Notes from my visit to a utilities inspection company that builds its own survey rigs. They want a battery-driven, radio-controlled four-wheel unmanned ground vehicle chassis to carry those rigs over rough ground. Drives and electrics need covering against brush, but no ballistic protection is wanted. We expect to sell 60 a year. It is a mid-priced machine: cost matters, but not ahead of reliability.

The deck carries 250 kg, sometimes all at one end. A flat area of 450 × 1,200 mm must stay clear, with ways through for their cables. Their trailer and gates allow 1,800 mm length including the hitch, 1,500 mm width, 950 mm height and 400 kg empty. Nothing but the wheels may hang lower than 175 mm.

Loaded, it must keep all four wheels on the ground with one on a 200 mm block. It must reach 8 km/h, climb 15° continuously and 30° for up to a minute, and stand on 30° without power. It must turn on the spot on loose ground, and briefly on dry paving. Coming off ledges puts 6.1 kN upward and 1.5 kN sideways on one wheel. They need three hours of mixed work per charge, and IP54.

It must take the wheels they stock: 600 mm tyres, 226 mm wide, on 12 inch rims with four M10 studs on a 110 mm circle. Their chargers suit 51.2 V packs. It tows light trailers by a 50 mm ball to ISO 1103, centred 350 to 420 mm high, or by a ring eye.

One stop button must remove drive without relying on software. A dead vehicle must be pushable, and their mechanics must be able to adjust the drive with hand tools.

We have a general fabrication and machine shop with painting and electronics assembly. Outside firms offer castings, forgings, mouldings, extrusions, gears, grinding, heat treatment and plating.

---

**What the ground asks for**

My first guess is 300 kg empty. A sum by group is less kind: hull 70, batteries 46, bar and links 7, two side units at 77 and four wheels at 17 make about 345 kg. The bearers under the lids add 4.5, which is under 1% of the laden mass, so I size for 595 kg laden, or 5.83 kN.

With 300 mm wheel radius, 15° needs 5,830 × 0.259 × 0.3 / 2 = 226 N m a side plus rolling drag, and 30° needs 437. Turning on the spot drags every tyre sideways. At a friction of 0.6, wheelbase 960 and track 1,124, that is 0.6 × 5,830 × 0.48 / 1.124 × 0.3 = 448 N m a side. At 0.35, for loose ground, it is 261. So I want about 270 continuous and well over 450 for a minute. Steered wheels would avoid the scrub, but turning on the spot would need steering joints at all four driven wheels. I choose skid steering.

A rigid chassis lifts a wheel on the 200 mm block. Independent springs could follow it. But a spring that gives 100 mm under the laden 1.46 kN a wheel has a rate of 15 N/mm, so the 250 kg would sink the deck by about 42 mm, and four drives would need joints. Instead each side becomes one rocking unit with two wheels, pivoted on the hull 400 mm up, its axles 480 ahead and behind and 100 below. Chain lengths don't change as it rocks.

**Holding the hull level between two rockers**

The hull would now tip about its pivots, so the rockers must be coupled to move oppositely. A bevel differential would lie across the middle of the hull, where I want the switchgear. I use a cross bar behind the hull, with a 600 mm link to each rocker, outboard on the deck.

With 250 kg on the rear lid, its centre is 0.40 m behind the pivots and the links run 0.18 m above them. The bar's pin takes 2,450 × 0.40 / 0.18 = 5.4 kN, and each link 2.7. That bends the 18 mm neck of each ball stud at a lever of 17 mm, with 80 MPa. The pin turns in two bronze bushes in a 92 mm high lug. The upper bush takes about 11.7 kN, or 12 MPa. The strip and its ribs are of 450 HB wear steel, because the strip alone would see 340 MPa beside its pin hole. Slopes add to these loads, and a wheel landing between the stops could put up to 6.1 × 480 / 180 = 16 kN in a link. Bar, studs and bushes must be sized for that before release. The links are stainless turnbuckles, so the hull can be levelled.

Travel is 15° one way and 12.5° the other. Polyurethane buffers touch 3° earlier. A wheel landing at the stop loads its buffer with 6.1 × 480 / 120 = 24 kN, so the pivot sees 30 kN. I carry each rocker on a hollow trunnion in two 32014 tapered rollers. At the outer bearing, 24 kN at 36 mm, 6.1 kN at 264 mm and the side blow of 1.5 kN at 400 mm give up to 3.1 kN m. On a 70 mm journal with a 57 mm bore that is 163 MPa, half of the 325 at which S355 this thick yields; fatigue at the journal's shoulder is still to be calculated. Power and signal cables pass through the bore and only twist.

**Torque for the wheel that has grip**

Four hub motors look simple, but when one wheel has all the grip on its side, its motor must do that side's work alone. One motor a side, chained to both wheels, can send everything to either. Each is a 3 kW, 48 V servo motor giving 9.5 N m rated and 19 peak at 3,000 rpm. With a 20:1 reducer, 19 and 32 teeth, and 85% efficiency, it gives 272 N m a side and 544 peak, at 89 rpm. The motor puts 190 and 380 N m on the reducer's shaft, against its 260 and 520.

The motor with brake and encoder is 255 mm long, more than the 237 mm pod. A right-angle reducer lets it lie along the pod.

One wheel taking the whole side's torque loads its 525 chain with 272 / 0.081 = 3.4 kN, or 6.7 at peak, against 45 kN breaking load. The twin drive sprocket has its own bearing at the far end. There are no idlers. Each axle cartridge slides 17 mm in its slots, pushed by a jack screw, which takes up two pitches of chain. The 32-tooth sprocket is nearly as large as the leg allows: at full adjustment the chain passes 7.5 mm inside the belly sheet.

**The side unit as a structure**

The wheel's centre is 194 mm outboard of the beam's middle, so a landing twists the beam with 1.2 kN m, to which a side blow at the ground can add 0.6, as well as bending it with 2.9. An open section would wind up. I weld a closed box, 92 mm wide, from 2.28 mm S355, with two diaphragms beside the pivot. Tabs locate the sheets. Thick pads carry the reducer and axles. Welding will pull them, so pads, pivot sleeve and bearing seat are machined afterwards in one set-up. Away from the openings the twist costs only about 19 MPa. Around hand holes and pads I estimate 200 MPa, to be proved with strain gauges.

The axles are 42CrMo4, in 30208 tapered rollers. The weakest place is the 32 mm neck inside the hub. With the side blow taken at the ground, 6.1 kN × 20 mm + 1.5 kN × 300 mm = 572 N m, or 178 MPa. Peak torque on that wheel adds 85 MPa of shear, 230 together, and the neck's fatigue life has yet to be worked out. Splines carry the torque under sprocket and hub.

At 60 vehicles a year I don't want tooling for the covers. The pods are laser-cut and folded 1.9 mm aluminium 5052, TIG welded. A fan in each moves 150 m³/h; an estimated 750 W of loss warms that air by 15 K.

**Hull, power and stopping**

The hull is a welded frame of 20 mm square steel tube with bolted aluminium skins. Plates of 9.53 mm take the pivots and buffers. Under the lids, two removable bearers cross each end bay, screwed to cleats beneath the long rails. Lengthwise ones would run into the gusset above the hitch. Two 51.2 V, 50 Ah packs lie before and behind the pivots, so they balance. They hold 5.1 kWh, 3.6 hours at an estimated mean of 1.4 kW. The main rail is 50 mm² cable; each pod gets a 25 mm² pair. Looms run outboard of the packs, and four grommets in the front lid serve the customer's cables.

The stop button's contact is the only feed of the contactor, the precharge relay, both brakes and both drivers' torque-off inputs. Software cannot override it. Each 20 N m brake holds 20 × 33.7 = 674 N m a side. Its latching hand release, under the pod's top hatch, frees a dead vehicle.

**Putting it together and looking after it**

Frame, beams and pods are welded and coated first. Floor, sides and power tray go into the frame, then the pivot housings. Each side unit is completed on the bench with axles, chains, pod and drive, and slid in as one piece; a locknut sets its bearings. Control tray, batteries, end plates, harness, bearers and deck follow, then linkage, hitch and wheels. To tension a chain, a mechanic removes the wheel, slackens six bolts and turns the jack screw. The cost of having no idler is that the wheel must come off.

**Check against the brief**

The changes called for below are not yet in the model: it still has the 960 mm wheelbase and the present motors, drivers, drive sprockets and linkage, and no guard at the front joints.

- Payload: on level ground the linkage carries 250 kg with its centre up to 0.40 m from the pivots. A rig may count on only 450 mm of width, and the 3.04 mm lid alone would dish under it, over an open bay of about 560 × 540 mm. The bearers, of 40 × 20 mm S355 tube with 2 mm walls, cut the lid's open span there to 154 mm. Over the middle bay, which has none, it is 204 mm between the cross rails. With all 250 kg on one of them, spread over 450 mm, it sees about 150 MPa, and the long rail at its end about as much before the side plate takes its share. The lid sinks 1 mm before it meets them. Lids and bearers are to be tested, also with small feet between two bearers and over the middle bay.
- Clear deck: met, about 470 mm wide between the grommets and 1,310 long from the swung bar to the front row of screws. Cable ways: met.
- Size: met, 1,636 × 1,351 × 831 mm standing level. Mass: about 350 kg by estimate, to be weighed.
- Clearance: 195 mm under the beam legs and 209 under the hull's screws, on unloaded tyres. It is met if laden tyres squash by less than 20 mm, which is to be tested.
- One wheel on 200 mm: met, about 330 before the buffers touch.
- Speed: met, 10 km/h.
- Slopes: 15° met at rated torque, with rolling drag up to 5% of the weight. 30° is within peak torque; a minute of it is to be tested for heat. With all the load at the downhill end, 30° is missed: the centre of mass comes almost over the lower axle, and a tall load would tip the vehicle back. Before release the axles must stand further apart, for which 164 mm of length is free. How far, and whether that length is enough, has to be worked out for the tallest rig; it costs turning torque and loads beams, buffers and pivots more.
- Standing on 30°: met with the load near the middle, 674 N m against 437, where the tyres find 0.58 of friction. With all of it at the downhill end, this too is missed until the axles stand further apart.
- Turning: met on loose ground at 0.35 friction with the present wheelbase, though rolling drag can take it a little above rated torque, so long spells of turning are to be tested for heat. Paving is to be tested; above about 0.7 friction the motors run out of torque and the driver must take an arc. Dry paving can reach 0.8, which takes 448 × 0.8 / 0.6 = 597 N m a side, so there the turn is missed. Before release it needs a stronger motor with a driver to match, or a smaller drive sprocket if that still leaves 8 km/h, worked out for the final wheelbase. With 164 mm more of it, paving takes 597 × 1,124 / 960 = 699 N m a side, and loose ground 306, which is above the rated 272, so the new drive must suit both. A smaller sprocket alone would then leave only 10.07 × 544 / 699 = 7.8 km/h.
- Landing loads: open until the linkage is sized for them, then to be tested. Three hours and IP54: to be tested.
- Wheels and charger voltage: met. Ball height: met, 397 mm. The hitch also takes a ring eye. A trailer's pull is in none of these sums: its mass is to be asked of the buyer, and drive and hitch checked for it.
- Stop and hand-tool adjustment: met by the layout. Pushing: the brakes release by hand, but the effort of turning the reducers and motors is to be tested.
- Radio control: receiver and antennas are in the model; range and failsafe are to be tested.
- Covers: drives and electrics are enclosed, but the links and their booted joints stay exposed. The front joints clear the deck by only 6 mm on a fully squeezed buffer, so stones there are a risk, and a guard against them has to be added.
- Price: not costed.

design.py (build123d, millimetres) builds the pieces and their assembly, and ends with product, the parts list, where each made piece names the folder of its shop programs. Its other words: bodies: what moves as one, the first standing still; joins: how the copies of a body hold; joints: a tree, each at 0 in the pose drawn; loose: taken away before the rest moves; stops: copies that meet at the end of a range; loops: pins that close a linkage; couples: gears, screws, belts and cables; rolls: how it runs on the floor; cables: drawn only; order: each copy with the way it comes from, and how far; show: about six seconds of the product at work; along: threaded on before the wire is fixed; carries: the load of its use; yearly: how many are made in a year; spec: the ratings, loads, sizes and flows of such a product; turn: leaves its place by turning; drives: what moves each axis; tools: tool points with their payload; unit: two parts of one bought reducer or screw. Part 1 of 4:

FILE: design.py
"""Four-wheel rocker UGV chassis: a sheet hull between two chain-driven side units, which a cross bar and two links keep in balance.

x points to the right, y forward, z up. The hitch is at the rear. Heights within a side unit count from its pivot.
"""
import math
from collections import defaultdict
from functools import cache

from build123d import *


# Stock
SKIN, BEAM_SHEET, POD_SHEET = 3.04, 2.28, 1.9  # 11, 13 and 14 gauge
SHIM, RIB_SHEET, PAD_PLATE, STRIP_PLATE, FRAME_PLATE = 1.52, 4.76, 6.35, 7.94, 9.53
SKIN_BEND, BEAM_BEND, POD_BEND = 4, 3, 2.5  # inside radii
TUBE, TUBE_WALL = 20, 2
CLEAR = {3: 3.4, 4: 4.5, 5: 5.5, 6: 6.6, 8: 9, 10: 11, 12: 13}  # screw holes
CLINCH_HOLE = 5.4  # M4
NUT_HOLE, NUT_HEAD, NUT_THREAD = {4: 6, 5: 7, 6: 9}, {4: 9, 5: 10, 6: 12}, {4: (4, 9), 5: (4.5, 10.5), 6: (5.5, 12.5)}  # rivet nuts, GB/T 17880.1
FOAM, SEAT = {4: 1.2, 5: 1.5, 6: 2.2}, {4: 0.8, 5: 1, 6: 1.5}  # by screw: a gasket when free, and the rivet nut's head on which the cover seats
KEYWAY_PLAY = 0.04
WELD_PLAY = 0.4  # of a round piece or a tab in a laser-cut hole
TAB_L = 20
BOTH = (-1, 1)

# Axes
PIVOT_Z = 400
AXLE_Y, AXLE_Z = 480, -100
WHEEL_X = 562
DRIVE_Z = 243
ROCK_DOWN, ROCK_UP, BAR_SWING = 15, 12.5, 8.4  # travel of a rear wheel and of the balance bar, degrees

# Hull
FRAME_W, FRAME_L, FRAME_H, FRAME_Z = 602, 1368, 300, 215
FRAME_TOP, HULL_Z = FRAME_Z + FRAME_H, FRAME_Z + FRAME_H / 2
FLANK_SHEET, FLOOR_SHEET = POD_SHEET, BEAM_SHEET
HULL_W, HULL_L = FRAME_W + 2 * (SEAT[6] + FLANK_SHEET), FRAME_L + 2 * (SEAT[6] + SKIN)
RAIL_X, RAIL_Y, RAIL_Z = (FRAME_W - TUBE) / 2, (FRAME_L - TUBE) / 2, (FRAME_H - TUBE) / 2
BAY_W, BAY_L, BAY_H = FRAME_W - 2 * TUBE, FRAME_L - 2 * TUBE, FRAME_H - 2 * TUBE
SEAM_Y, SEAM_GAP, SEAM_SEAL_W = 112, 2.4, 3
DECK_Z = FRAME_TOP + SEAT[5]
END_SCREWS_X, END_SCREWS_Z = (37, 106, 175, 244, RAIL_X), (14, 75)
SIDE_SCREWS_Y = (50, 245, 440, 640)
SIDE_SCREWS_Z = (0, 62)  # their rivet nuts pass those of the end plates inside the posts
DECK_SCREWS_X, DECK_SCREWS_Y = (0, 141, 282), (97, 127, 260, 393, 526, 657)
GROMMET_X, GROMMET_Y, GROMMET_HOLE = 258, 66, 32
BEARER_W, BEARERS_Y, BEARER_SCREW_X, CLEAT, CLEAT_X = 40, (296, 490), 268, 40, 275  # two across each end bay, 1 below the lids
PANEL_X, PANEL_W, PANEL_H, PANEL_EDGE, PANEL_WINDOW = 174, 160, 140, 12, (110, 90)
STOP_BUTTON, START_BUTTON, METER, SOCKET = (25, -25), (-24, -24), (0, 18), (0, 2)  # on their panels
STOP_HOLE, START_HOLE, METER_HOLE, SOCKET_HOLE, SOCKET_PITCH = 22.3, 19.3, (45.5, 26.5), 24.3, 26
ISOLATOR, ISOLATOR_HOLE, ISOLATOR_PITCH = (0, 35), 78, (88, 88)  # in the front plate
FLOOR_RAIL_X, TRAY_Z, TRAY_W = 230, FRAME_Z + TUBE + SEAT[6], 490
PIVOT_PLATE_L, BULKHEAD_WINDOW = 246, (460, 210)
HITCH_POST_W, HITCH_RIB_X, HITCH_RIB_DEPTH, GUSSET_MIDDLE, GUSSET_END = 130, 30, 55, 90, 30

# Rocker pivot, all of it
PIVOT_BEARING = dict(d=70, outer=110, width=25, cone=25, cup=19)  # ISO 355, 32014
PIVOT_BEARINGS_X = (172, 298)  # the cones' back faces
HOUSING_D, HOUSING_FLANGE_D, HOUSING_FLANGE_T, HOUSING_X, HOUSING_PCD = 124, 180, 14, (170, 312), 160
TRUNNION_D, TRUNNION_BORE, TRUNNION_X, TRUNNION_POCKET = 80, 57, (158, 431), (65, 345)  # the pocket: its bore, and where it starts
SLEEVE_D, SLEEVE_BORE, SLEEVE_X = 85, 75, (318, 424)  # through both walls of the beam; the trunnion is pressed into it
CIRCLIP, CIRCLIP_GROOVE_W = (72, 86, 2.5), 2.65  # DIN 471, for a 75 shaft: groove, outside, thickness
SEAL_W = 10
STOP_PIN_D, STOP_PIN_BORE, STOP_PIN_END, STOP_PIN_X = 40, 30, 28, (249, 359)  # hollow but for its tapped end
STOP_PIN_Y = SEAM_Y - (BEAM_SHEET + STOP_PIN_D) / 2  # the pin lies against the bulkhead
BUFFER, BUFFER_SQUEEZE = (39, 80, 50), 6  # bore, outside, length; squeezed by 24 kN, when a wheel lands with its rocker at the stop
STRIKER_Y, STRIKER_W, STRIKER_X = 119, 50, 310  # it reaches inward over the whole buffer
END_WASHER_D = 48

# Beam
BEAM_X0, BEAM_X1 = 322, 414
BEAM_INSIDE = BEAM_X1 - BEAM_X0 - 2 * BEAM_SHEET
BEAM_BACK = [(570.5, -180), (601, -168), (601, -64), (110, 331)]
ARCH_Z = -65
BEAM_BELLY = [BEAM_BACK[0], (507, -205), (400, -205), (230, ARCH_Z)]
DIAPHRAGM_Y, DIAPHRAGM_TABS_Z = 84, (-25, 60)  # two plates across the box keep its section square under the wheels' twist
CHAIN_WAY, CHAIN_WAYS_Z = (40, 64, 12), (110, 244)  # through them
MOTOR_PAD_W, MOTOR_PAD_TOP, MOTOR_PAD_R = 180, 329, 60
DRIVE_WINDOW, DRIVE_WINDOW_Z, DRIVE_COVER, DRIVE_COVER_PITCH = (100, 88, 20), 106, (148, 104, 10), (124, 76)  # for a hand from the pod to the twin sprocket
POD_SCREWS = [(e * 76, 310) for e in BOTH]
POD_PADS, POD_PAD_D = [(e * 228, 212) for e in BOTH], 30
AXLE_PAD_R = 118
WINDOW_D, COVER_D, COVER_PCD = 172, 204, 190  # over each axle's nut and sprocket
HAND_HOLE_D, HAND_HOLE_LAP, HAND_HOLE_AT = 110, 20, (276, 28)  # at the chain's lower run, behind each wheel

# Pod
POD_X0, POD_W = BEAM_X1 + PAD_PLATE, 237
POD_X, POD_X1 = POD_X0 + POD_W / 2, POD_X0 + POD_W
POD_ROOF = [(643, 226), (684, 221), (674, 339), (479, 426)]
POD_BELLY = [POD_ROOF[0], (410, 255), (250, 177), (110, -60)]
TOP_HATCH = dict(size=(186, 636, 40), opening=(140, 582, 25), screws=((82, 0), (82, 137), (82, 275), (37, 305)))
NOSE_HATCH = dict(size=(186, 144, 35), opening=(140, 98, 20), screws=((0, 61), (57, 61), (82, 36)))
SIDE_OPENING, SIDE_LAP, SIDE_PITCH = [(95, -5), (215, 195), (400, 290), (400, 392)], 22, 110  # for the drive unit; the most from screw to screw
SIDE_FOAM, SIDE_SEAT = 3, 2  # its gasket when free, and the spacer heads of its rivet nuts
DRIVER_AT, DRIVER_PLATE, DRIVER_PITCH = (-250, 325), (200, 130), (176, 100)
RESISTOR_AT, RESISTOR, RESISTOR_PITCH = (-128, 165), (44, 170, 32), 184  # the brake resistor, on a leg of the driver's plate
VENT_Y, VENT_Z, VENT_HOLE, VENT_PITCH, LOUVRE = 492, 320, 116, (105, 105), (132, 132, 12)  # a 120 fan behind, its exhaust in front
ANTENNA, STUD_HOLE = (-612, 292), 12.3  # on the outer wall; the drain in the V has the same hole

# Drive, all of it
CHAIN_PITCH, ROLLER_D, TOOTH_W, CHAIN_LINKS = 15.875, 10.16, 7.3, 100  # ISO 10190, size 525
CHAIN_W, CHAIN_INSIDE, CHAIN_PLATE_H = 23, 7.94, 15
DRIVE_TEETH, AXLE_TEETH, REDUCTION = 19, 32, 20
DRIVE_TIP_D, AXLE_TIP_D = 104, 168
CHAIN_X, AXLE_HUB_X = {1: 354, -1: 382}, (343, 393)  # the front and the rear chain, and an axle sprocket's hub
DRIVE_SHAFT_D, DRIVE_SHAFT_L, DRIVE_HUB_D, AXLE_HUB_D, WEB_HOLES = 40, 82, 60, 54, (8, 25, 106)  # count, size, circle
DRIVE_BEARING, SEAT_D, SEAT_SHOULDER = (55, 80, 13), 91, 2  # ISO 15, 6911: on the twin sprocket's far end, in a seat on the inner wall
KEYS = {22: (6, 6, 3.5, 2.8), 40: (12, 8, 5, 3.3)}  # DIN 6885, by shaft: width, height, depths in shaft and hub
DRIVE_KEY_L, MOTOR_KEY_L = 70, 40
REDUCER_X, REDUCER_SPIGOT, MOTOR_FRAME, MOTOR_PCD = POD_X0, 110, 130, 145
MOTOR_OFFSET, MOTOR_FACE, MOTOR_TILT = 123, 105, 13
MOTOR_L, BRAKE_L, ENCODER_L, MOTOR_SHAFT_D = 175, 45, 35, 22
MOTOR_RATED, MOTOR_PEAK, MOTOR_RPM, EFFICIENCY = 9.5, 19, 3000, 0.85
SLIDE = (-3, 14)  # travel of a cartridge from where a new chain is taut: two pitches of chain in all
JACK_LUG, JACK_FROM_AXLE, JACK_L = (26, 24), 98, 40  # its M10 jack screw pushes on the flange's rim

# Axle and wheel
AXLE_BEARING = dict(d=40, outer=80, width=19.75, cone=18, cup=16)  # ISO 355, 30208
AXLE_BEARINGS_X = (AXLE_HUB_X[1], 525)  # the cones' back faces
CARTRIDGE_D, CARTRIDGE_X, FLANGE_D, FLANGE_T, FLANGE_PCD, FLANGE_TURN = 92, (396, 538), 178, 25, 144, 10
AXLE_X, AXLE_WAIST_D, AXLE_COLLAR_D, CENTRE_HOLE, CONE_SPACER_D = (331, 631), 34, 50, 6, 45
SPLINE_MODULE, SPLINE_TEETH, SPLINE_BORE, SPLINE_PLAY = 1.5, 24, 34, 0.03  # involute, 20 degrees, under sprocket and hub
SPLINE_D, SPLINE_ROOT_D = SPLINE_MODULE * (SPLINE_TEETH + 2), SPLINE_MODULE * (SPLINE_TEETH - 2.5)
NECK_D, NECKS_L = 32, (15, 20)  # beside each spline, for the hob to run out
HUB_X, HUB_D, HUB_ARM_T, HUB_PILOT_L = (542, 596), 60, 14, 6
STUD_PCD, STUD_SEAT_D, HUB_TIP_R, HUB_ROOT_R = 110, 11, 13, 22  # four studs
TYRE_R, TYRE_W, TREAD_DEPTH, GROOVE_W = 300, 226, 7, 6
RIM_R, RIM_W, RIM_DISC_T = 152.4, 178, 4  # 12 x 7 inch
TREAD_EDGE, SHOULDER = (293, 72), (281, 98)  # radius, place across
SWEPT_GROOVES, LONG_GROOVES, CHEVRONS, RIB_HALF = 40, 10, 20, 14

# Balance linkage
LINK_X, BAR_Y, BAR_BALL_Z, POST_Y = 290, -712, 579, -112
POST_Z = 582  # to clear the deck by 6 on a fully squeezed buffer
BALLS = {1: (POST_Y, POST_Z), -1: (BAR_Y, BAR_BALL_Z)}
JOINT_D, JOINT_L, JOINT_DROP, LINK_THREAD, LINK_PITCH = 44, 78, 28, 16, 1.5
BALL_D, STUD_NECK_D, STUD_SHOULDER, STUD_L, JOINT_THREAD = 27, 18, (19, 5), 25, 28  # the studs have the links' thread
POST_D, POST_NECK_D, POST_NECK_X = 32, 22, 362  # the rear chain passes its neck
LINK_TUBE_D, LINK_TUBE_L, ROD_L, ROD_IN_JOINT = 24, 210, 170, 24
ROD_THREADS, TUBE_THREAD = (30, 48), 38  # lengths
BAR_W, BAR_TOP = 44, BAR_BALL_Z - JOINT_DROP
RIB_L, RIB_FLAT, RIB_H, RIB_END_H, RIB_Y, WEBS_X = 500, 40, 22, 5, 12, (55, 160)
LUG_W, PIN_D, PIN_FLANGE, PIN_SPIGOT_D = 48, 32, (44, 6), 20
LUG_H, PIN_FOOT_D, BUSH_D, BUSH_L, BUSH_FLANGE = 92, 25, 38, 28, (44, 3)  # the lug runs down behind the latch, with a bush in each end and grease between
HITCH_Z, HITCH_PITCH, HITCH_PLATE, BALL_REACH, TONGUE = 288, (96, 64), (126, 100, 12), 138, (34, 52)
LATCH_HINGE, LATCH_LOCK, LATCH_SWING = (78, 182), (91, 156), 110  # reach and height of its two pins

# Electrics, all of it
BATTERY, BATTERY_Y, BATTERY_POLES = (400, 220, 200), 250, (60, 92)
STRAP_W, STRAP_Y, TRAY_LIP = 30, 50, 30
BATTERY_PAD, PAD_SEAT = (170, 20, 6), 4  # free size, and squeezed thickness
POWER_TRAY_L, CONTROL_TRAY_L, CONTROL_TRAY_Y, TRAY_SCREW_Y = 190, 160, -480, 60
POWER_PARTS = {  # place, screw pitch
    "Fuse": ((-95, 0), 116), "Minus busbar": ((-40, 0), 160), "Plus busbar": ((5, 0), 160), "Contactor": ((80, 45), 72), "Branch fuses": ((175, 45), 84),
    "Precharge resistor": ((62, -50), 60), "Precharge relay": ((125, -50), 56)}
CONTROL_PARTS = {"Converter": ((165, 0), 124), "Receiver": ((-85, 0), 64)}
LOOM_X, LOOM_Z, SADDLE_Y, LOOM_D = 254, 315, 383, 20  # the looms run outboard of the batteries
MAIN_CABLE, BRANCH_CABLE = 13, 9  # 50 and 25 mm2
PIVOT_CABLES = {  # diameter, and place in the trunnion
    "plus": (BRANCH_CABLE, (11, 11)), "minus": (BRANCH_CABLE, (11, -11)), "control": (8, (-10, -13)), "brake": (5, (-15, 3)), "antenna": (3, (-7, 15))}
BOARD, BOARD_CORNER, BOARD_AT, BOARD_PITCH, STANDOFF_L = (116, 72, 1.6), 3, (25, 0), (106, 62), 12
BOARD_PLUGS = {"J1": (51, 10), "J2": (-5, 30), "J3": (34, -30), "J4": (16, -30), "J5": (-38, 30), "J6": (38, 30), "J7": (-52, -12), "J9": (7, 30), "J10": (-21, 30), "J11": (21, 30)}

BASE = (Align.CENTER, Align.CENTER, Align.MIN)


# ---------------------------------------------------------------- layout

def polar(r, degrees):
    return r * math.cos(math.radians(degrees)), r * math.sin(math.radians(degrees))


def bolt_circle(d, count, start=0, about=(0, 0)):
    return [(about[0] + x, about[1] + y) for x, y in (polar(d / 2, start + k * 360 / count) for k in range(count))]


def both_ways(values):
    return sorted({v * s for v in values for s in BOTH})


def four_ways(*points):
    return sorted({(x * i, y * j) for x, y in points for i in BOTH for j in BOTH})


def corners(pitch, about=(0, 0)):
    return [(about[0] + x, about[1] + y) for x, y in four_ways((pitch[0] / 2, pitch[1] / 2))]


def mirrored(half):
    """Half a profile, continued through its mirror image."""
    return [*half, *((-x, y) for x, y in reversed(half))]


def inset(points, by, closed=False):
    """The parallel to a chain of corners, on its left."""
    chain = [Vector(p) for p in points]
    normals = [Vector(a.Y - b.Y, b.X - a.X).normalized() for a, b in zip(chain, chain[1:] + chain[:1] * closed)]
    pairs = zip([normals[-1] if closed else normals[0], *normals], [*normals, normals[-1]])
    return [tuple(p + (m + n) * (by / (1 + m.dot(n))))[:2] for p, (m, n) in zip(chain, pairs)]


def bend_angles(points):
    """Degrees by which a chain turns left at each inner corner."""
    headings = [math.degrees(math.atan2(b[1] - a[1], b[0] - a[0])) for a, b in zip(points, points[1:])]
    return [(b - a + 180) % 360 - 180 for a, b in zip(headings, headings[1:])]


def spaced(points, most):
    """The corners of a polygon, and places between them no further apart than this."""
    sides = [(Vector(a), Vector(b), math.ceil(math.dist(a, b) / most)) for a, b in zip(points, [*points[1:], points[0]])]
    return [tuple(a + (b - a) * k / count)[:2] for a, b, count in sides for k in range(count)]


def tabbed(line):
    """The stretches of a beam's band that have a tab in each wall."""
    return [(a, b) for a, b in zip(line, line[1:]) if math.dist(a, b) > 10 * TAB_L]


def pitch_radius(teeth):
    return CHAIN_PITCH / 2 / math.sin(math.pi / teeth)


def buffer_place(end):
    """Centre of the buffer that a striker under the beam's arch squeezes at the end of its travel."""
    cos, sin = polar(1, ROCK_UP if end > 0 else ROCK_DOWN)
    return end * STOP_PIN_Y, -(BUFFER[1] / 2 - BUFFER_SQUEEZE + FRAME_PLATE - ARCH_Z + STOP_PIN_Y * sin) / cos


BEAM_BACK_LINE, BEAM_BELLY_LINE = mirrored(BEAM_BACK), mirrored(BEAM_BELLY)[::-1]
POD_ROOF_LINE, POD_BELLY_LINE = mirrored(POD_ROOF), mirrored(POD_BELLY)[::-1]
END_SCREWS = four_ways(*((x, RAIL_Z) for x in END_SCREWS_X), *((RAIL_X, z) for z in END_SCREWS_Z))
SIDE_SCREWS = four_ways(*((y, RAIL_Z) for y in SIDE_SCREWS_Y), *((RAIL_Y, z) for z in SIDE_SCREWS_Z))
DECK_SCREWS = four_ways(*((x, RAIL_Y) for x in DECK_SCREWS_X), *((RAIL_X, y) for y in DECK_SCREWS_Y))
PANEL_PITCH = (PANEL_W - 2 * PANEL_EDGE, PANEL_H - 2 * PANEL_EDGE)
PIVOT_IN_HULL = (0, PIVOT_Z - HULL_Z)
BUFFERS_IN_HULL = [(y, z + PIVOT_IN_HULL[1]) for y, z in map(buffer_place, BOTH)]
TRAY_SCREWS = four_ways((FLOOR_RAIL_X, TRAY_SCREW_Y))
FLOOR_RAIL_SCREWS = [y + e * TRAY_SCREW_Y for y in (0, CONTROL_TRAY_Y) for e in BOTH] + both_ways((BATTERY_Y - STRAP_Y, BATTERY_Y + STRAP_Y, SADDLE_Y))
POST = (POST_Y, POST_Z - PIVOT_Z)
REDUCER_SCREWS = bolt_circle(MOTOR_PCD, 4, 45 + MOTOR_TILT, (0, DRIVE_Z))
SIDE_OPENING_LINE = mirrored(SIDE_OPENING)
SIDE_HATCH_SCREWS = spaced(inset(SIDE_OPENING_LINE, -SIDE_LAP / 2, closed=True), SIDE_PITCH)
DRIVE_COVER_SCREWS = corners(DRIVE_COVER_PITCH, (0, DRIVE_WINDOW_Z))
POD_INSIDE_X = POD_X0 + POD_SHEET
CRADLE = Vector(BATTERY[0] / 2 + PAD_SEAT, BATTERY[1] / 2 + PAD_SEAT, BATTERY[2] + PAD_SEAT)  # inner faces of straps and tray
TRAY_LINE = mirrored([(CRADLE.Y + SKIN, TRAY_LIP), (CRADLE.Y + SKIN, 0)])[::-1]
STRAP_LINE = mirrored([(TRAY_W / 2, SKIN), (CRADLE.X + SKIN, SKIN), (CRADLE.X + SKIN, CRADLE.Z + SKIN)])

WHEEL_RATIO = REDUCTION * AXLE_TEETH / DRIVE_TEETH
SLIDE_WAY, SLIDE_L = FLANGE_TURN - 30, SLIDE[1] - SLIDE[0]  # away from the drive, between two of the flange's bolts
SLIDE_MIDDLE = polar(sum(SLIDE) / 2, SLIDE_WAY)  # from the axle
FLANGE_BOLTS = bolt_circle(FLANGE_PCD, 6, FLANGE_TURN, SLIDE_MIDDLE)
HAND_HOLE_SCREWS = bolt_circle(HAND_HOLE_D + HAND_HOLE_LAP, 6)


def at_axle(end, points):
    """Places about the front axle, carried to the front or the rear leg of a beam."""
    return [(end * (AXLE_Y + y), AXLE_Z + z) for y, z in points]


@cache
def chain_pins():
    """The front chain's pins, from a drive sprocket whose key stands upright, and the angle of a tooth gap on the axle's sprocket."""
    wheels = [(Vector(0, DRIVE_Z), DRIVE_TEETH), (Vector(AXLE_Y, AXLE_Z), AXLE_TEETH)]
    on = lambda k, heading: wheels[k][0] + Vector(polar(pitch_radius(wheels[k][1]), heading - 90))
    headings = [math.degrees(math.atan2((b - a).Y, (b - a).X) + math.asin((pitch_radius(m) - pitch_radius(n)) / (b - a).length)) for (a, m), (b, n) in (wheels, wheels[::-1])]
    wraps = [(headings[k] - headings[k - 1]) * teeth / 360 % teeth for k, (_, teeth) in enumerate(wheels)]  # in links
    runs = [(on(k, headings[k]), on(1 - k, headings[k])) for k in range(2)]
    pitch = sum((b - a).length for a, b in runs) / (CHAIN_LINKS - sum(wraps))
    pins, n = [], (180 - headings[-1]) * DRIVE_TEETH / 360 % 1
    for k, ((_, teeth), (a, b)) in enumerate(zip(wheels, runs)):
        gap, links = headings[k - 1] + n * 360 / teeth - 90, wraps[k] + (b - a).length / pitch
        while n < links:
            pins.append(on(k, headings[k - 1] + n * 360 / teeth) if n < wraps[k] else a + (b - a).normalized() * (n - wraps[k]) * pitch)
            n += 1
        n -= links
    return pins, gap


def facet(a, b):
    """The outer face of a folded band between two of its corners."""
    return Plane((Vector(a) + Vector(b)) / 2, x_dir=(0, 0, 1), z_dir=(b[1] - a[1], a[0] - b[0], 0))


ROOF_HATCHES = [(facet(*POD_ROOF_LINE[k:k + 2]), hatch) for k, hatch in ((2, NOSE_HATCH), (3, TOP_HATCH), (4, NOSE_HATCH))]
POD_FLOOR = facet(*POD_BELLY_LINE[3:5])


# ---------------------------------------------------------------- sketches

def holes(points, d):
    """Takes round holes out of the sketch at hand."""
    with Locations(*points):
        add(Face(Wire.make_circle(d / 2)), mode=Mode.SUBTRACT)


def rounded(points, radii):
    """A polygon with a radius at each corner."""
    with BuildSketch(mode=Mode.PRIVATE) as outline:
        Polygon(*points, align=None)
        for point, r in zip(points, radii):
            if r:
                fillet(outline.vertices().sort_by_distance(point)[0], r)
    return outline.sketch


def outer_radii(line, t, r):
    return [0, *(r + t if angle > 0 else r for angle in bend_angles(line)), 0]


def folded(line, t, r):
    """Section of a sheet that is folded along a line and lies on its left."""
    outer = outer_radii(line, t, r)
    return rounded([*line, *inset(line, t)[::-1]], [*outer, *(2 * r + t - v if v else 0 for v in outer[::-1])])


def enclosed(upper, lower, t, r):
    """Outline of the wall that closes two folded bands."""
    return rounded([*upper[1:-1], *lower[1:-1]], [*outer_radii(upper, t, r)[1:-1], *outer_radii(lower, t, r)[1:-1]])


def stepped(steps, lead, inside=False):
    """Radius and height along a turned face, from (diameter, end) steps, with a lead-in on every edge."""
    sign, points, start = (-1 if inside else 1), [], 0
    for k, (d, end) in enumerate(steps):
        before, after = (min(lead, sign * (d - steps[n][0]) / 2) if 0 <= n < len(steps) else lead for n in (k - 1, k + 1))
        points += [(d / 2 - sign * before, start), (d / 2, start + before)] if before > 0.2 else [(d / 2, start)]
        points += [(d / 2, end - after), (d / 2 - sign * after, end)] if after > 0.2 else [(d / 2, end)]
        start = end
    return [p for k, p in enumerate(points) if k == 0 or math.dist(p, points[k - 1]) > 1e-6]


def turned(outside, bore=None, lead=1):
    """Half section of a turned piece, on the plane XZ."""
    inner = stepped(bore, lead, inside=True) if bore else [(0, 0), (0, outside[-1][1])]
    return half_section(*stepped(outside, lead), *inner[::-1])


def half_section(*points):
    return Face(Wire.make_polygon([(r, 0, z) for r, z in points]))


def keyway(bore):
    """Section of a hub's keyway, along +X."""
    reach = bore / 2 + KEYS[bore][3]
    return Pos(reach / 2, 0) * Face.make_rect(reach, KEYS[bore][0] + KEYWAY_PLAY)


def key_seat(d, length, tight=0.02):
    """Floor of a shaft's key seat (P9), on its +X side and along Z."""
    with BuildSketch(Plane.YZ.offset(d / 2 - KEYS[d][2]), mode=Mode.PRIVATE) as seat:
        SlotOverall(length, KEYS[d][0] - tight, rotation=90)
    return seat.sketch


def spline_flank(tip_d, play=0):
    """Three points on the involute flank of a tooth that lies on +X."""
    pitch, pressure = SPLINE_MODULE * SPLINE_TEETH / 2, math.radians(20)
    involute = lambda angle: math.tan(angle) - angle
    half = lambda r: math.pi / 2 / SPLINE_TEETH + play / pitch + involute(pressure) - involute(math.acos(pitch * math.cos(pressure) / r))
    return [polar(r, math.degrees(half(r))) for r in (SPLINE_BORE / 2, pitch, tip_d / 2)]


def spline(core_d, tip_d, play=0):
    flank = spline_flank(tip_d, play)
    other = [(x, -y) for x, y in flank]
    with BuildSketch(mode=Mode.PRIVATE) as tooth:
        with BuildLine():
            Polyline(other[0], (0, 0), flank[0])
            ThreePointArc(*flank)
            Line(flank[2], other[2])
            ThreePointArc(*other[::-1])
        make_face()
    with BuildSketch(mode=Mode.PRIVATE) as section:
        Circle(core_d / 2)
        with PolarLocations(0, SPLINE_TEETH):
            add(tooth.sketch)
    return section.sketch


SPLINE_HOLE = dict(tip_d=SPLINE_D + 0.6, play=SPLINE_PLAY)


# ---------------------------------------------------------------- hull frame

def rail(length, top=(), top_d=5, side=()):
    """Square tube along X, drilled for rivet nuts in its upper wall and, for M6, in its wall toward -Y."""
    with BuildPart() as tube:
        with BuildSketch(Plane.YZ):
            RectangleRounded(TUBE, TUBE, TUBE_WALL)
            Rectangle(TUBE - 2 * TUBE_WALL, TUBE - 2 * TUBE_WALL, mode=Mode.SUBTRACT)
        extrude(amount=length / 2, both=True)
        for face, places, d in ((Plane.XY, top, top_d), (Plane.XZ, side, 6)):
            if places:
                with Locations(face.offset(TUBE / 2)), Locations(*((x, 0) for x in places)):
                    Hole(NUT_HOLE[d] / 2, TUBE / 4)
    return tube.part


RAILS = {
    "End rail": dict(length=FRAME_W, top=both_ways(DECK_SCREWS_X), side=both_ways(END_SCREWS_X)),
    "Long rail": dict(length=BAY_L, top=both_ways(DECK_SCREWS_Y), side=both_ways(SIDE_SCREWS_Y)),
    "Corner post": dict(length=BAY_H, top=both_ways(SIDE_SCREWS_Z), top_d=6, side=both_ways(END_SCREWS_Z)),
    "Floor rail": dict(length=BAY_L, top=FLOOR_RAIL_SCREWS, top_d=6),
    "Cross rail": dict(length=BAY_W),
}


@cache
def make_end_rail():
    return rail(**RAILS["End rail"])


@cache
def make_long_rail():
    return rail(**RAILS["Long rail"])


@cache
def make_corner_post():
    return rail(**RAILS["Corner post"])


@cache
def make_floor_rail():
    return rail(**RAILS["Floor rail"])


@cache
def make_cross_rail():
    return rail(**RAILS["Cross rail"])


@cache
def make_pivot_plate():
    with BuildPart() as plate:
        with BuildSketch():
            Rectangle(PIVOT_PLATE_L, BAY_H)
            holes([PIVOT_IN_HULL], HOUSING_D + WELD_PLAY)
            holes(bolt_circle(HOUSING_PCD, 8, 22.5, PIVOT_IN_HULL), CLEAR[10])
            holes(BUFFERS_IN_HULL, STOP_PIN_D + WELD_PLAY)
            with Locations((0, -88)):
                SlotOverall(96, 56, mode=Mode.SUBTRACT)
        extrude(amount=FRAME_PLATE)
    return plate.part


@cache
def make_bulkhead():
    with BuildPart() as plate:
        with BuildSketch():
            Rectangle(FRAME_W - 2 * FRAME_PLATE, BAY_H)
            RectangleRounded(*BULKHEAD_WINDOW, 50, mode=Mode.SUBTRACT)
            holes([(s * LOOM_X, LOOM_Z - HULL_Z) for s in BOTH], GROMMET_HOLE)
        extrude(amount=BEAM_SHEET)
    return plate.part


@cache
def make_hitch_post():
    with BuildPart() as plate:
        with BuildSketch():
            Rectangle(HITCH_POST_W, BAY_H)
            holes(corners(HITCH_PITCH, (0, HITCH_Z - HULL_Z)), CLEAR[12])
        extrude(amount=PAD_PLATE)
    return plate.part


@cache
def make_hitch_rib():  # behind the hitch post, from the lower rail up to the gusset
    foot, top = TUBE - PAD_PLATE + WELD_PLAY, BAY_H + (TUBE - RIB_SHEET) / 2
    with BuildPart() as rib:
        with BuildSketch():
            Polygon((0, 0), (foot, 0), (HITCH_RIB_DEPTH, 60), (HITCH_RIB_DEPTH, top), (foot, top), (foot, BAY_H), (0, BAY_H), align=None)
        extrude(amount=RIB_SHEET)
    return rib.part


@cache
def make_gusset():
    with BuildPart() as plate:
        with BuildSketch():
            Polygon(*mirrored([(BAY_W / 2, 0), (BAY_W / 2, GUSSET_END), (HITCH_POST_W / 2, GUSSET_MIDDLE)]), align=None)
            for x, d in ((0, 50), (75, 46), (145, 32)):
                holes([(v, 14 + d / 2) for v in both_ways([x])], d)
        extrude(amount=RIB_SHEET)
    return plate.part


@cache
def make_bearer_cleat():  # welded under a long rail along its outer edges, clear of the bearer; tapped M6
    with BuildPart() as cleat:
        with BuildSketch():
            RectangleRounded(CLEAT, CLEAT, 2)
            holes([(BEARER_SCREW_X - CLEAT_X, 0)], 6)
        extrude(amount=PAD_PLATE)
    return cleat.part


@cache
def make_lid_bearer():  # its screws go in through the upper wall and clamp the lower one
    with BuildPart() as tube:
        with BuildSketch(Plane.YZ):
            RectangleRounded(BEARER_W, TUBE, TUBE_WALL)
            Rectangle(BEARER_W - 2 * TUBE_WALL, TUBE - 2 * TUBE_WALL, mode=Mode.SUBTRACT)
        extrude(amount=BAY_W / 2 - 1, both=True)
        with Locations(*((x, 0, TUBE / 2) for x in both_ways([BEARER_SCREW_X]))):
            Hole(CLEAR[6] / 2)
            Hole(CLEAR[12] / 2, TUBE / 2)
    return tube.part


LUG_REACH, LUG_NOTCH = -BAR_Y - FRAME_L / 2, LUG_H + 10
NIPPLE = Plane((LUG_W / 2, 0, LUG_H / 2), z_dir=(1, 0, 0))


@cache
def make_bar_lug():
    with BuildPart() as lug:
        with BuildSketch():
            Circle(LUG_W / 2)
            Rectangle(LUG_W, LUG_REACH, align=(Align.CENTER, Align.MIN))
        extrude(amount=LUG_H)
        revolve(half_section((0, 0), *stepped([(BUSH_D, LUG_H)], 0.5, inside=True), (0, LUG_H)), mode=Mode.SUBTRACT)
        with Locations(NIPPLE):
            Hole(6 / 2, LUG_W / 2)
    return lug.part


# ---------------------------------------------------------------- hull skins

def hull_side(hole=CLEAR[6]):
    with BuildSketch(mode=Mode.PRIVATE) as side:
        Rectangle(FRAME_L, FRAME_H)
        holes(SIDE_SCREWS, hole)
        holes([PIVOT_IN_HULL], HOUSING_FLANGE_D + 4)  # the housing's screws bear on the frame
        holes(BUFFERS_IN_HULL, STOP_PIN_D + 8)  # round the stop pins and their welds
    return side.sketch


def hull_end(rear, hole=CLEAR[6]):
    with BuildSketch(mode=Mode.PRIVATE) as end:
        RectangleRounded(HULL_W, FRAME_H, 1)
        holes(END_SCREWS, hole)
        if rear:
            with Locations((0, FRAME_H / 2)):
                Rectangle(LUG_W + 8, 2 * LUG_NOTCH, mode=Mode.SUBTRACT)  # round the lug and its weld
    return end.sketch


@cache
def make_side_plate():
    with BuildPart() as plate:
        extrude(hull_side(), amount=FLANK_SHEET)
    return plate.part


@cache
def make_flank_gasket():
    with BuildPart() as gasket:
        with BuildSketch():
            add(hull_side(NUT_HEAD[6]))
            with Locations(*((y, 0) for y in both_ways([(BAY_L + PIVOT_PLATE_L) / 4]))):
                RectangleRounded((BAY_L - PIVOT_PLATE_L) / 2, BAY_H, 3, mode=Mode.SUBTRACT)
        extrude(amount=FOAM[6])
    return gasket.part


@cache
def make_front_gasket():
    with BuildPart() as gasket:
        with BuildSketch():
            add(hull_end(rear=False, hole=NUT_HEAD[6]))
            RectangleRounded(BAY_W, BAY_H, 3, mode=Mode.SUBTRACT)
        extrude(amount=FOAM[6])
    return gasket.part


@cache
def make_rear_gasket():  # dips round the lug
    dip = [(LUG_W, BAY_H / 2), (LUG_W, FRAME_H / 2 - LUG_NOTCH - TUBE)]
    with BuildPart() as gasket:
        with BuildSketch():
            add(hull_end(rear=True, hole=NUT_HEAD[6]))
            add(rounded(mirrored([(BAY_W / 2, -BAY_H / 2), (BAY_W / 2, BAY_H / 2), *dip]), [3] * 8), mode=Mode.SUBTRACT)
        extrude(amount=FOAM[6])
    return gasket.part


@cache
def make_hitch_shim():  # takes the hitch's bolts past the gasket
    with BuildPart() as shim:
        with BuildSketch():
            RectangleRounded(*HITCH_PLATE[:2], 6)
            holes(corners(HITCH_PITCH), CLEAR[12])
        extrude(amount=SHIM)
    return shim.part


@cache
def make_rear_plate():
    with BuildPart() as plate:
        with BuildSketch():
            add(hull_end(rear=True))
            holes(corners(HITCH_PITCH, (0, HITCH_Z - HULL_Z)), CLEAR[12])
            for s in BOTH:
                holes(corners(PANEL_PITCH, (s * PANEL_X, 0)), NUT_HOLE[6])
                with Locations((s * PANEL_X, 0)):
                    RectangleRounded(*PANEL_WINDOW, 8, mode=Mode.SUBTRACT)
        extrude(amount=SKIN)
    return plate.part


@cache
def make_front_plate():
    with BuildPart() as plate:
        with BuildSketch():
            add(hull_end(rear=False))
            holes([ISOLATOR], ISOLATOR_HOLE)
            holes(corners(ISOLATOR_PITCH, ISOLATOR), NUT_HOLE[6])
        extrude(amount=SKIN)
    return plate.part


@cache
def make_floor_plate():
    with BuildPart() as plate:
        with BuildSketch():
            RectangleRounded(HULL_W, HULL_L, 1)
            holes(DECK_SCREWS, CLEAR[5])
        extrude(amount=FLOOR_SHEET)
    return plate.part


def lid_outline(start, end):
    """The deck between two places along the hull."""
    with BuildSketch(mode=Mode.PRIVATE) as outline:
        with Locations((0, (start + end) / 2)):
            RectangleRounded(HULL_W, end - start, 1)
        holes([(x, y) for x, y in DECK_SCREWS if start < y < end], CLEAR[5])
    return outline.sketch


@cache
def make_rear_lid():
    with BuildPart() as lid:
        extrude(lid_outline(-HULL_L / 2, -SEAM_Y - SEAM_GAP / 2), amount=SKIN)
    return lid.part


@cache
def make_front_lid():
    with BuildPart() as lid:
        with BuildSketch():
            add(lid_outline(SEAM_GAP / 2 - SEAM_Y, HULL_L / 2))
            holes(four_ways((GROMMET_X, GROMMET_Y)), GROMMET_HOLE)
        extrude(amount=SKIN)
    return lid.part


@cache
def make_deck_gasket():  # under the lids and over the floor
    with BuildPart() as gasket:
        with BuildSketch():
            Rectangle(HULL_W, HULL_L)
            RectangleRounded(BAY_W, 2 * SEAM_Y - TUBE, 3, mode=Mode.SUBTRACT)
            with Locations(*((0, y) for y in both_ways([(BAY_L + TUBE + 2 * SEAM_Y) / 4]))):
                RectangleRounded(BAY_W, (BAY_L - TUBE) / 2 - SEAM_Y, 3, mode=Mode.SUBTRACT)
            holes(DECK_SCREWS, NUT_HEAD[5])
        extrude(amount=FOAM[5])
    return gasket.part


def panel_outline(hole=CLEAR[6]):
    with BuildSketch(mode=Mode.PRIVATE) as outline:
        RectangleRounded(PANEL_W, PANEL_H, 2)
        holes(corners(PANEL_PITCH), hole)
    return outline.sketch


@cache
def make_panel_gasket():
    with BuildPart() as gasket:
        with BuildSketch():
            add(panel_outline(NUT_HEAD[6]))
            RectangleRounded(*PANEL_WINDOW, 8, mode=Mode.SUBTRACT)
        extrude(amount=FOAM[6])
    return gasket.part


@cache
def make_switch_panel():
    with BuildPart() as panel:
        with BuildSketch():
            add(panel_outline())
            holes([STOP_BUTTON], STOP_HOLE)
            holes([START_BUTTON], START_HOLE)
            with Locations(METER):
                Rectangle(*METER_HOLE, mode=Mode.SUBTRACT)
        extrude(amount=SKIN)
    return panel.part


@cache
def make_socket_panel():
    with BuildPart() as panel:
        with BuildSketch():
            add(panel_outline())
            holes([SOCKET], SOCKET_HOLE)
            holes(corners((SOCKET_PITCH, SOCKET_PITCH), SOCKET), 3)
        extrude(amount=SKIN)
    return panel.part


# ---------------------------------------------------------------- trays and board

def feet(parts):
    return [(x, y + e * pitch / 2) for (x, y), pitch in parts.values() for e in BOTH]


@cache
def make_power_tray():
    with BuildPart() as tray:
        with BuildSketch():
            RectangleRounded(TRAY_W, POWER_TRAY_L, 6)
            holes(TRAY_SCREWS, CLEAR[6])
            holes(feet(POWER_PARTS), CLINCH_HOLE)
        extrude(amount=SKIN)
    return tray.part


@cache
def make_control_tray():
    with BuildPart() as tray:
        with BuildSketch():
            RectangleRounded(TRAY_W, CONTROL_TRAY_L, 6)
            holes(TRAY_SCREWS, CLEAR[6])
            holes(feet(CONTROL_PARTS), CLINCH_HOLE)
            holes(corners(BOARD_PITCH, BOARD_AT), 4.2)  # for clinch standoffs
        extrude(amount=SKIN)
    return tray.part


@cache
def make_battery_tray():
    with BuildPart() as tray:
        extrude(folded(TRAY_LINE, SKIN, SKIN_BEND), amount=TRAY_W / 2, both=True)
        with Locations(Plane.XZ), Locations(*four_ways((STRAP_Y, FLOOR_RAIL_X))):
            Hole(CLEAR[6] / 2)
        with BuildSketch(Plane.XZ):
            with GridLocations(0, 130, 1, 3):
                RectangleRounded(160, 100, 15)
        extrude(amount=SKIN, both=True, mode=Mode.SUBTRACT)
    return tray.part


@cache
def make_battery_strap():
    with BuildPart() as strap:
        extrude(folded(STRAP_LINE, SKIN, SKIN_BEND), amount=STRAP_W / 2, both=True)
        with Locations(Plane.XZ), Locations(*four_ways((FLOOR_RAIL_X, 0))):
            Hole(CLEAR[6] / 2)
    return strap.part


@cache
def make_battery_pad():
    with BuildPart() as pad:
        with BuildSketch():
            RectangleRounded(*BATTERY_PAD[:2], 2)
        extrude(amount=BATTERY_PAD[2])
    return pad.part


@cache
def make_cable_plug():  # grips the cables in a trunnion's mouth; the hull breathes through its slits, into the filtered pod
    with BuildPart() as plug:
        with BuildSketch():
            Circle((TRUNNION_BORE + 1) / 2)
            for d, (y, z) in PIVOT_CABLES.values():
                with Locations((y, z)):
                    Circle((d - 0.4) / 2, mode=Mode.SUBTRACT)
                    Rectangle(TRUNNION_BORE, d / 3, rotation=math.degrees(math.atan2(z, y)), align=(Align.MIN, Align.CENTER), mode=Mode.SUBTRACT)
        extrude(amount=8)
    return plug.part


@cache
def make_controller_board():
    with BuildPart() as board:
        with BuildSketch():
            RectangleRounded(*BOARD[:2], BOARD_CORNER)
            holes(corners(BOARD_PITCH), 3.2)
        extrude(amount=BOARD[2])
    return board.part


# ---------------------------------------------------------------- turned pieces: (diameter, end) along Z

def steps_from(x0, *steps):
    return [(d, x - x0) for d, x in steps]


def bearing_bore(bearing, cones, x0, x1):
    """Seats of two tapered rollers back to back, with a shoulder between the cups."""
    d = bearing["outer"] - 0.06
    return steps_from(x0, (d, cones[0] + bearing["width"]), (bearing["outer"] - 10, cones[1] - bearing["width"]), (d, x1))


HOUSING_FACE_X, CARTRIDGE_FACE_X = FRAME_W / 2 - FRAME_PLATE, BEAM_X1 + PAD_PLATE
HUB_L, HUB_FACE = HUB_X[1] - HUB_X[0], HUB_X[1] - HUB_X[0] - HUB_PILOT_L
POST_X, STOP_PIN_L = (LINK_X + JOINT_DROP, BEAM_X1 + 3), STOP_PIN_X[1] - STOP_PIN_X[0]
LUG_Z, BUSH_H = FRAME_TOP - LUG_H, BUSH_L + BUSH_FLANGE[1]
PIN_Z = LUG_Z - BUSH_FLANGE[1] - 0.3  # end play under the lower bush
SEAT_X, SEAT_L = BEAM_X0 + BEAM_SHEET, SEAT_SHOULDER + DRIVE_BEARING[2]
SHAFT_SHOULDER = -10  # from the reducer's flange
TWIN_X = (SEAT_X + SEAT_SHOULDER, REDUCER_X + SHAFT_SHOULDER - 0.5)
ROWS_X = {e: (x - TOOTH_W / 2, x + TOOTH_W / 2) for e, x in CHAIN_X.items()}
CONE_SPACER_X = (AXLE_BEARINGS_X[0] + AXLE_BEARING["cone"], AXLE_BEARINGS_X[1] - AXLE_BEARING["cone"])
SPLINES_X = [(AXLE_HUB_X[0] + 5, AXLE_HUB_X[1] + 1 - NECKS_L[0]), (HUB_X[0] + NECKS_L[1], HUB_X[1] - 2)]
TURNED = {  # bearing seats are 0.02 tight on the shafts, and 0.06 in the aluminium housings
    "Pivot housing": dict(
        outside=steps_from(HOUSING_X[0], (HOUSING_D, HOUSING_FACE_X - HOUSING_FLANGE_T), (HOUSING_FLANGE_D, HOUSING_FACE_X), (HOUSING_D, HOUSING_X[1])),
        bore=bearing_bore(PIVOT_BEARING, PIVOT_BEARINGS_X, *HOUSING_X)),
    "Trunnion": dict(  # M70 x 2 with its relief, two bearing seats, seal land, seat in the sleeve
        outside=steps_from(TRUNNION_X[0], (70, 174), (67, 179), (70.02, 200), (68, 270), (70.02, PIVOT_BEARINGS_X[1]), (TRUNNION_D, SLEEVE_X[0]), (SLEEVE_BORE + 0.07, TRUNNION_X[1])),
        bore=steps_from(TRUNNION_X[0], (TRUNNION_BORE, TRUNNION_POCKET[1]), (TRUNNION_POCKET[0], TRUNNION_X[1]))),
    "Pivot sleeve": dict(outside=steps_from(SLEEVE_X[0], (SLEEVE_D, SLEEVE_X[1])), bore=steps_from(SLEEVE_X[0], (SLEEVE_BORE, SLEEVE_X[1]))),
    "Stop pin": dict(outside=[(STOP_PIN_D, STOP_PIN_L)]),
    "Link post": dict(outside=steps_from(POST_X[0], (POST_D, POST_NECK_X), (POST_NECK_D, POST_X[1]))),
    "Bearing seat": dict(outside=[(SEAT_D, SEAT_L)], bore=[(DRIVE_BEARING[1] - 6, SEAT_SHOULDER), (DRIVE_BEARING[1], SEAT_L)], lead=0.5),
    "Cartridge": dict(
        outside=steps_from(CARTRIDGE_X[0], (CARTRIDGE_D, CARTRIDGE_FACE_X), (FLANGE_D, CARTRIDGE_FACE_X + FLANGE_T), (CARTRIDGE_D, CARTRIDGE_X[1])),
        bore=bearing_bore(AXLE_BEARING, AXLE_BEARINGS_X, *CARTRIDGE_X)),
    "Axle": dict(  # M30 x 1.5, the sprocket's spline, two bearing seats, seal land, the hub's spline, M24 x 2
        outside=steps_from(AXLE_X[0], (30, AXLE_HUB_X[0] + 1), (27.5, SPLINES_X[0][0]), (SPLINE_D, SPLINES_X[0][1]), (NECK_D, AXLE_HUB_X[1] + 1), (40.02, CONE_SPACER_X[0] + 5),
                           (AXLE_WAIST_D, CONE_SPACER_X[1] - 5), (40.02, AXLE_BEARINGS_X[1]), (AXLE_COLLAR_D, HUB_X[0]), (NECK_D, SPLINES_X[1][0]), (SPLINE_D, SPLINES_X[1][1]),
                           (21, HUB_X[1] + 3), (24, AXLE_X[1]))),
    "Cone spacer": dict(  # its length sets the bearings, so that the nut can clamp the sprocket
        outside=steps_from(CONE_SPACER_X[0], (CONE_SPACER_D, CONE_SPACER_X[1])), bore=steps_from(CONE_SPACER_X[0], (40.2, CONE_SPACER_X[1])), lead=0.3),
    "Hub": dict(outside=[(HUB_D, HUB_FACE - HUB_ARM_T), (STUD_PCD + 2 * HUB_TIP_R + 2, HUB_FACE), (HUB_D, HUB_L)], bore=[(SPLINE_BORE, HUB_L)]),
    "Twin sprocket": dict(
        outside=steps_from(TWIN_X[0], (DRIVE_BEARING[0] + 0.02, TWIN_X[0] + DRIVE_BEARING[2]), (DRIVE_HUB_D, ROWS_X[1][0]), (DRIVE_TIP_D, ROWS_X[1][1]),
                           (DRIVE_HUB_D, ROWS_X[-1][0]), (DRIVE_TIP_D, ROWS_X[-1][1]), (DRIVE_HUB_D, TWIN_X[1])),
        bore=steps_from(TWIN_X[0], (DRIVE_SHAFT_D, TWIN_X[1]))),
    "Axle sprocket": dict(  # turned round for the rear chain
        outside=steps_from(AXLE_HUB_X[0], (AXLE_HUB_D, ROWS_X[1][0]), (AXLE_TIP_D, ROWS_X[1][1]), (AXLE_HUB_D, AXLE_HUB_X[1])), bore=steps_from(AXLE_HUB_X[0], (SPLINE_BORE, AXLE_HUB_X[1]))),
    **{name: dict(outside=[(BUSH_D + 0.06, BUSH_L), (BUSH_FLANGE[0], BUSH_H)], bore=[(d, BUSH_H)], lead=0.5) for name, d in (("Bar bush", PIN_D), ("Lower bush", PIN_FOOT_D))},
    "Bar pin": dict(  # its shoulder stands on the lower bush
        outside=steps_from(PIN_Z, (PIN_FOOT_D - 0.08, LUG_Z + BUSH_L), (PIN_D - 0.08, BAR_TOP - STRIP_PLATE - PIN_FLANGE[1]), (PIN_FLANGE[0], BAR_TOP - STRIP_PLATE), (PIN_SPIGOT_D, BAR_TOP - 2)),
        lead=0.5),
    "Link tube": dict(outside=[(LINK_TUBE_D, LINK_TUBE_L)], bore=[(LINK_THREAD, TUBE_THREAD), (LINK_THREAD - LINK_PITCH, LINK_TUBE_L - TUBE_THREAD), (LINK_THREAD, LINK_TUBE_L)], lead=0.7),
    "Link rod": dict(outside=[(LINK_THREAD, ROD_L)]),
}
PIN_TAP, PIN_DRILL = (12, 24), (10.2, 29)  # size and depth
POST_TAP, POST_DRILL, POST_COUNTERBORE = (LINK_THREAD, 29), (LINK_THREAD - LINK_PITCH, 33), (STUD_SHOULDER[0] + 0.5, STUD_SHOULDER[1] + 0.5)
TWIN_SET_SCREW = Plane((-DRIVE_HUB_D / 2, 0, TWIN_X[1] - TWIN_X[0] - 9), z_dir=(-1, 0, 0))  # opposite the key, outboard of the chains, over the drive window


def blind_tap(tap, drill):
    """Half section of a blind tapped hole that starts at z = 0."""
    (d, thread), (core, drilled) = tap, drill
    return half_section((0, 0), (d / 2, 0), (d / 2, thread), (core / 2, thread), (core / 2, drilled), (0, drilled + core / 2 * math.tan(math.radians(20))))


def plain_turned(name):
    with BuildPart() as piece:
        revolve(turned(**TURNED[name]))
    return piece.part


@cache
def make_pivot_housing():
    with BuildPart() as housing:
        revolve(turned(**TURNED["Pivot housing"]))
        with Locations(*bolt_circle(HOUSING_PCD, 8, 22.5)):
            Hole(10 / 2)
    return housing.part


@cache
def make_trunnion():
    with BuildPart() as trunnion:
        revolve(turned(**TURNED["Trunnion"]))
        with Locations((0, 0, SLEEVE_X[1] - TRUNNION_X[0])):
            add(make_ring(CIRCLIP[0], TRUNNION_D, CIRCLIP_GROOVE_W), mode=Mode.SUBTRACT)
    return trunnion.part


@cache
def make_pivot_sleeve():
    return plain_turned("Pivot sleeve")


@cache
def make_stop_pin():  # from its outer end, which is tapped M12
    with BuildPart() as pin:
        revolve(turned(**TURNED["Stop pin"]))
        with Locations((0, 0, STOP_PIN_L)):
            Hole(STOP_PIN_BORE / 2, STOP_PIN_L - STOP_PIN_END)
            Hole(12 / 2)
    return pin.part


@cache
def make_bearing_seat():
    return plain_turned("Bearing seat")


@cache
def make_link_post():
    with BuildPart() as post:
        revolve(turned(**TURNED["Link post"]))
        revolve(blind_tap(POST_TAP, POST_DRILL), mode=Mode.SUBTRACT)
        Cylinder(POST_COUNTERBORE[0] / 2, POST_COUNTERBORE[1], align=BASE, mode=Mode.SUBTRACT)
    return post.part

def flange_slots():
    with BuildSketch(mode=Mode.PRIVATE) as slots:
        with Locations(*bolt_circle(FLANGE_PCD, 6, FLANGE_TURN - SLIDE_WAY)):
            SlotCenterToCenter(SLIDE_L, CLEAR[10])
    return slots.sketch


@cache
def make_cartridge():  # slides along X to tension its chain
    with BuildPart() as cartridge:
        revolve(turned(**TURNED["Cartridge"]))
        extrude(flange_slots(), amount=CARTRIDGE_X[1] - CARTRIDGE_X[0], mode=Mode.SUBTRACT)
    return cartridge.part


@cache
def make_cone_spacer():
    return plain_turned("Cone spacer")


@cache
def make_axle():
    with BuildPart() as axle:
        revolve(turned(**TURNED["Axle"]))
        for z, inward in ((0, 1), (AXLE_X[1] - AXLE_X[0], -1)):  # centre holes, 60 degrees
            revolve(half_section((0, z), (CENTRE_HOLE * math.tan(math.pi / 6), z), (0, z + inward * CENTRE_HOLE)), mode=Mode.SUBTRACT)
        for start, end in SPLINES_X:
            with BuildSketch(Plane.XY.offset(start - AXLE_X[0])):
                Circle(SPLINE_D / 2 + 1)
                add(spline(SPLINE_ROOT_D, SPLINE_D + 0.4), mode=Mode.SUBTRACT)
            extrude(amount=end - start, mode=Mode.SUBTRACT)
    return axle.part


def hub_arms():
    """Four tapered arms, each ending round a stud."""
    lean = math.degrees(math.asin((HUB_ROOT_R - HUB_TIP_R) / (STUD_PCD / 2 - 20)))
    flank = [Vector(x, 0) + Vector(polar(r, 90 - lean)) for x, r in ((STUD_PCD / 2, HUB_TIP_R), (20, HUB_ROOT_R))]
    with BuildSketch(mode=Mode.PRIVATE) as arms:
        Circle(HUB_D / 2 + 6)
        with PolarLocations(0, 4):
            Polygon((flank[0].X, -flank[0].Y), flank[0], flank[1], (flank[1].X, -flank[1].Y), align=None)
        with PolarLocations(STUD_PCD / 2, 4):
            Circle(HUB_TIP_R)
        fillet([v for v in arms.vertices() if math.hypot(v.X, v.Y) < HUB_D / 2 + 7], 8)
    return arms.sketch


@cache
def make_hub():
    with BuildPart() as hub:
        revolve(turned(**TURNED["Hub"]))
        extrude(hub_arms(), amount=HUB_L, mode=Mode.INTERSECT)
        with Locations(*bolt_circle(STUD_PCD, 4)):
            Hole(STUD_SEAT_D / 2)
        extrude(spline(SPLINE_BORE - 1, **SPLINE_HOLE), amount=HUB_L, mode=Mode.SUBTRACT)
    return hub.part


def sprocket_teeth(teeth, tip_d):
    """Roller seats, and flanks drawn about the next roller; a gap lies on +X."""
    seat, step = ROLLER_D / 2 + 0.15, 360 / teeth
    here, beside = (Vector(polar(pitch_radius(teeth), a)) for a in (0, step))
    chord = (beside - here).normalized()
    flank = [beside - chord.rotate(Axis.Z, a) * (CHAIN_PITCH - seat) for a in (0, 17, 34)]
    low = [Vector(p.X, -p.Y) for p in flank]
    with BuildSketch(mode=Mode.PRIVATE) as gap:
        with BuildLine():
            ThreePointArc(*low[::-1])
            ThreePointArc(low[0], here - Vector(seat, 0), flank[0])
            ThreePointArc(*flank)
            Polyline(flank[2], here + Vector(CHAIN_PITCH, 0), low[2])
        make_face()
    with BuildSketch(mode=Mode.PRIVATE) as wheel:
        Circle(tip_d / 2)
        with PolarLocations(0, teeth):
            add(gap.sketch, mode=Mode.SUBTRACT)
    return wheel.sketch


@cache
def make_twin_sprocket():
    with BuildPart() as wheel:
        revolve(turned(**TURNED["Twin sprocket"]))
        extrude(sprocket_teeth(DRIVE_TEETH, DRIVE_TIP_D + 1), amount=TWIN_X[1] - TWIN_X[0], mode=Mode.INTERSECT)
        extrude(keyway(DRIVE_SHAFT_D), amount=TWIN_X[1] - TWIN_X[0], mode=Mode.SUBTRACT)
        with Locations(TWIN_SET_SCREW):
            Hole(8 / 2, DRIVE_HUB_D / 2)
    return wheel.part


@cache
def make_axle_sprocket():
    length, (count, d, pcd) = AXLE_HUB_X[1] - AXLE_HUB_X[0], WEB_HOLES
    with BuildPart() as wheel:
        revolve(turned(**TURNED["Axle sprocket"]))
        extrude(sprocket_teeth(AXLE_TEETH, AXLE_TIP_D + 1), amount=length, mode=Mode.INTERSECT)
        extrude(spline(SPLINE_BORE - 1, **SPLINE_HOLE), amount=length, mode=Mode.SUBTRACT)
        with Locations(*bolt_circle(pcd, count)):
            Hole(d / 2)
    return wheel.part


@cache
def make_end_washer():
    with BuildPart() as washer:
        with BuildSketch():
            Circle(END_WASHER_D / 2)
            holes([(0, 0)], CLEAR[12])
        extrude(amount=RIB_SHEET)
    return washer.part


# ---------------------------------------------------------------- beam

def beam_outline():
    return enclosed(BEAM_BACK_LINE, BEAM_BELLY_LINE, BEAM_SHEET, BEAM_BEND)


def tab_places(line):
    """On a band's outer face, with Y pointing into the beam."""
    return [Pos((Vector(a) + Vector(b)) / 2) * Rot(0, 0, math.degrees(math.atan2(b[1] - a[1], b[0] - a[0]))) for a, b in tabbed(line)]


def beam_wall():
    """What both walls share: the outline, the sleeve's hole, and the notches and slots for tabs, which are welded over and ground flush."""
    with BuildSketch(mode=Mode.PRIVATE) as wall:
        add(beam_outline())
        holes([(0, 0)], SLEEVE_D + WELD_PLAY)
        with Locations(*tab_places(BEAM_BACK_LINE), *tab_places(BEAM_BELLY_LINE)):
            Rectangle(TAB_L + WELD_PLAY, 2 * BEAM_SHEET, mode=Mode.SUBTRACT)
        with Locations(*((e * DIAPHRAGM_Y, z) for e in BOTH for z in DIAPHRAGM_TABS_Z)):
            Rectangle(POD_SHEET + WELD_PLAY, TAB_L + WELD_PLAY, mode=Mode.SUBTRACT)
    return wall.sketch


def drive_window():
    with BuildSketch(mode=Mode.PRIVATE) as window:
        with Locations((0, DRIVE_WINDOW_Z)):
            RectangleRounded(*DRIVE_WINDOW)
    return window.sketch


@cache
def make_beam_inner_wall():
    with BuildPart() as wall:
        with BuildSketch():
            add(beam_wall())
            holes([POST], POST_D + WELD_PLAY)
            for end in BOTH:
                holes(at_axle(end, [(0, 0)]), WINDOW_D)
                holes(at_axle(end, bolt_circle(COVER_PCD, 6)), NUT_HOLE[4])
        extrude(amount=BEAM_SHEET)
    return wall.part


@cache
def make_beam_outer_wall():
    with BuildPart() as wall:
        with BuildSketch():
            add(beam_wall())
            holes([POST], POST_NECK_D + WELD_PLAY)
            holes([(0, DRIVE_Z)], REDUCER_SPIGOT + 2)
            add(drive_window(), mode=Mode.SUBTRACT)
            holes(REDUCER_SCREWS + POD_SCREWS + POD_PADS + DRIVE_COVER_SCREWS, CLEAR[8])
            for end in BOTH:
                with Locations(*at_axle(end, [SLIDE_MIDDLE])):
                    SlotCenterToCenter(SLIDE_L, CARTRIDGE_D + 2, rotation=end * SLIDE_WAY, mode=Mode.SUBTRACT)
                holes(at_axle(end, FLANGE_BOLTS), CLEAR[10])
                with Locations((end * HAND_HOLE_AT[0], HAND_HOLE_AT[1])):
                    Circle(HAND_HOLE_D / 2, mode=Mode.SUBTRACT)
                    holes(HAND_HOLE_SCREWS, NUT_HOLE[4])
        extrude(amount=BEAM_SHEET)
    return wall.part
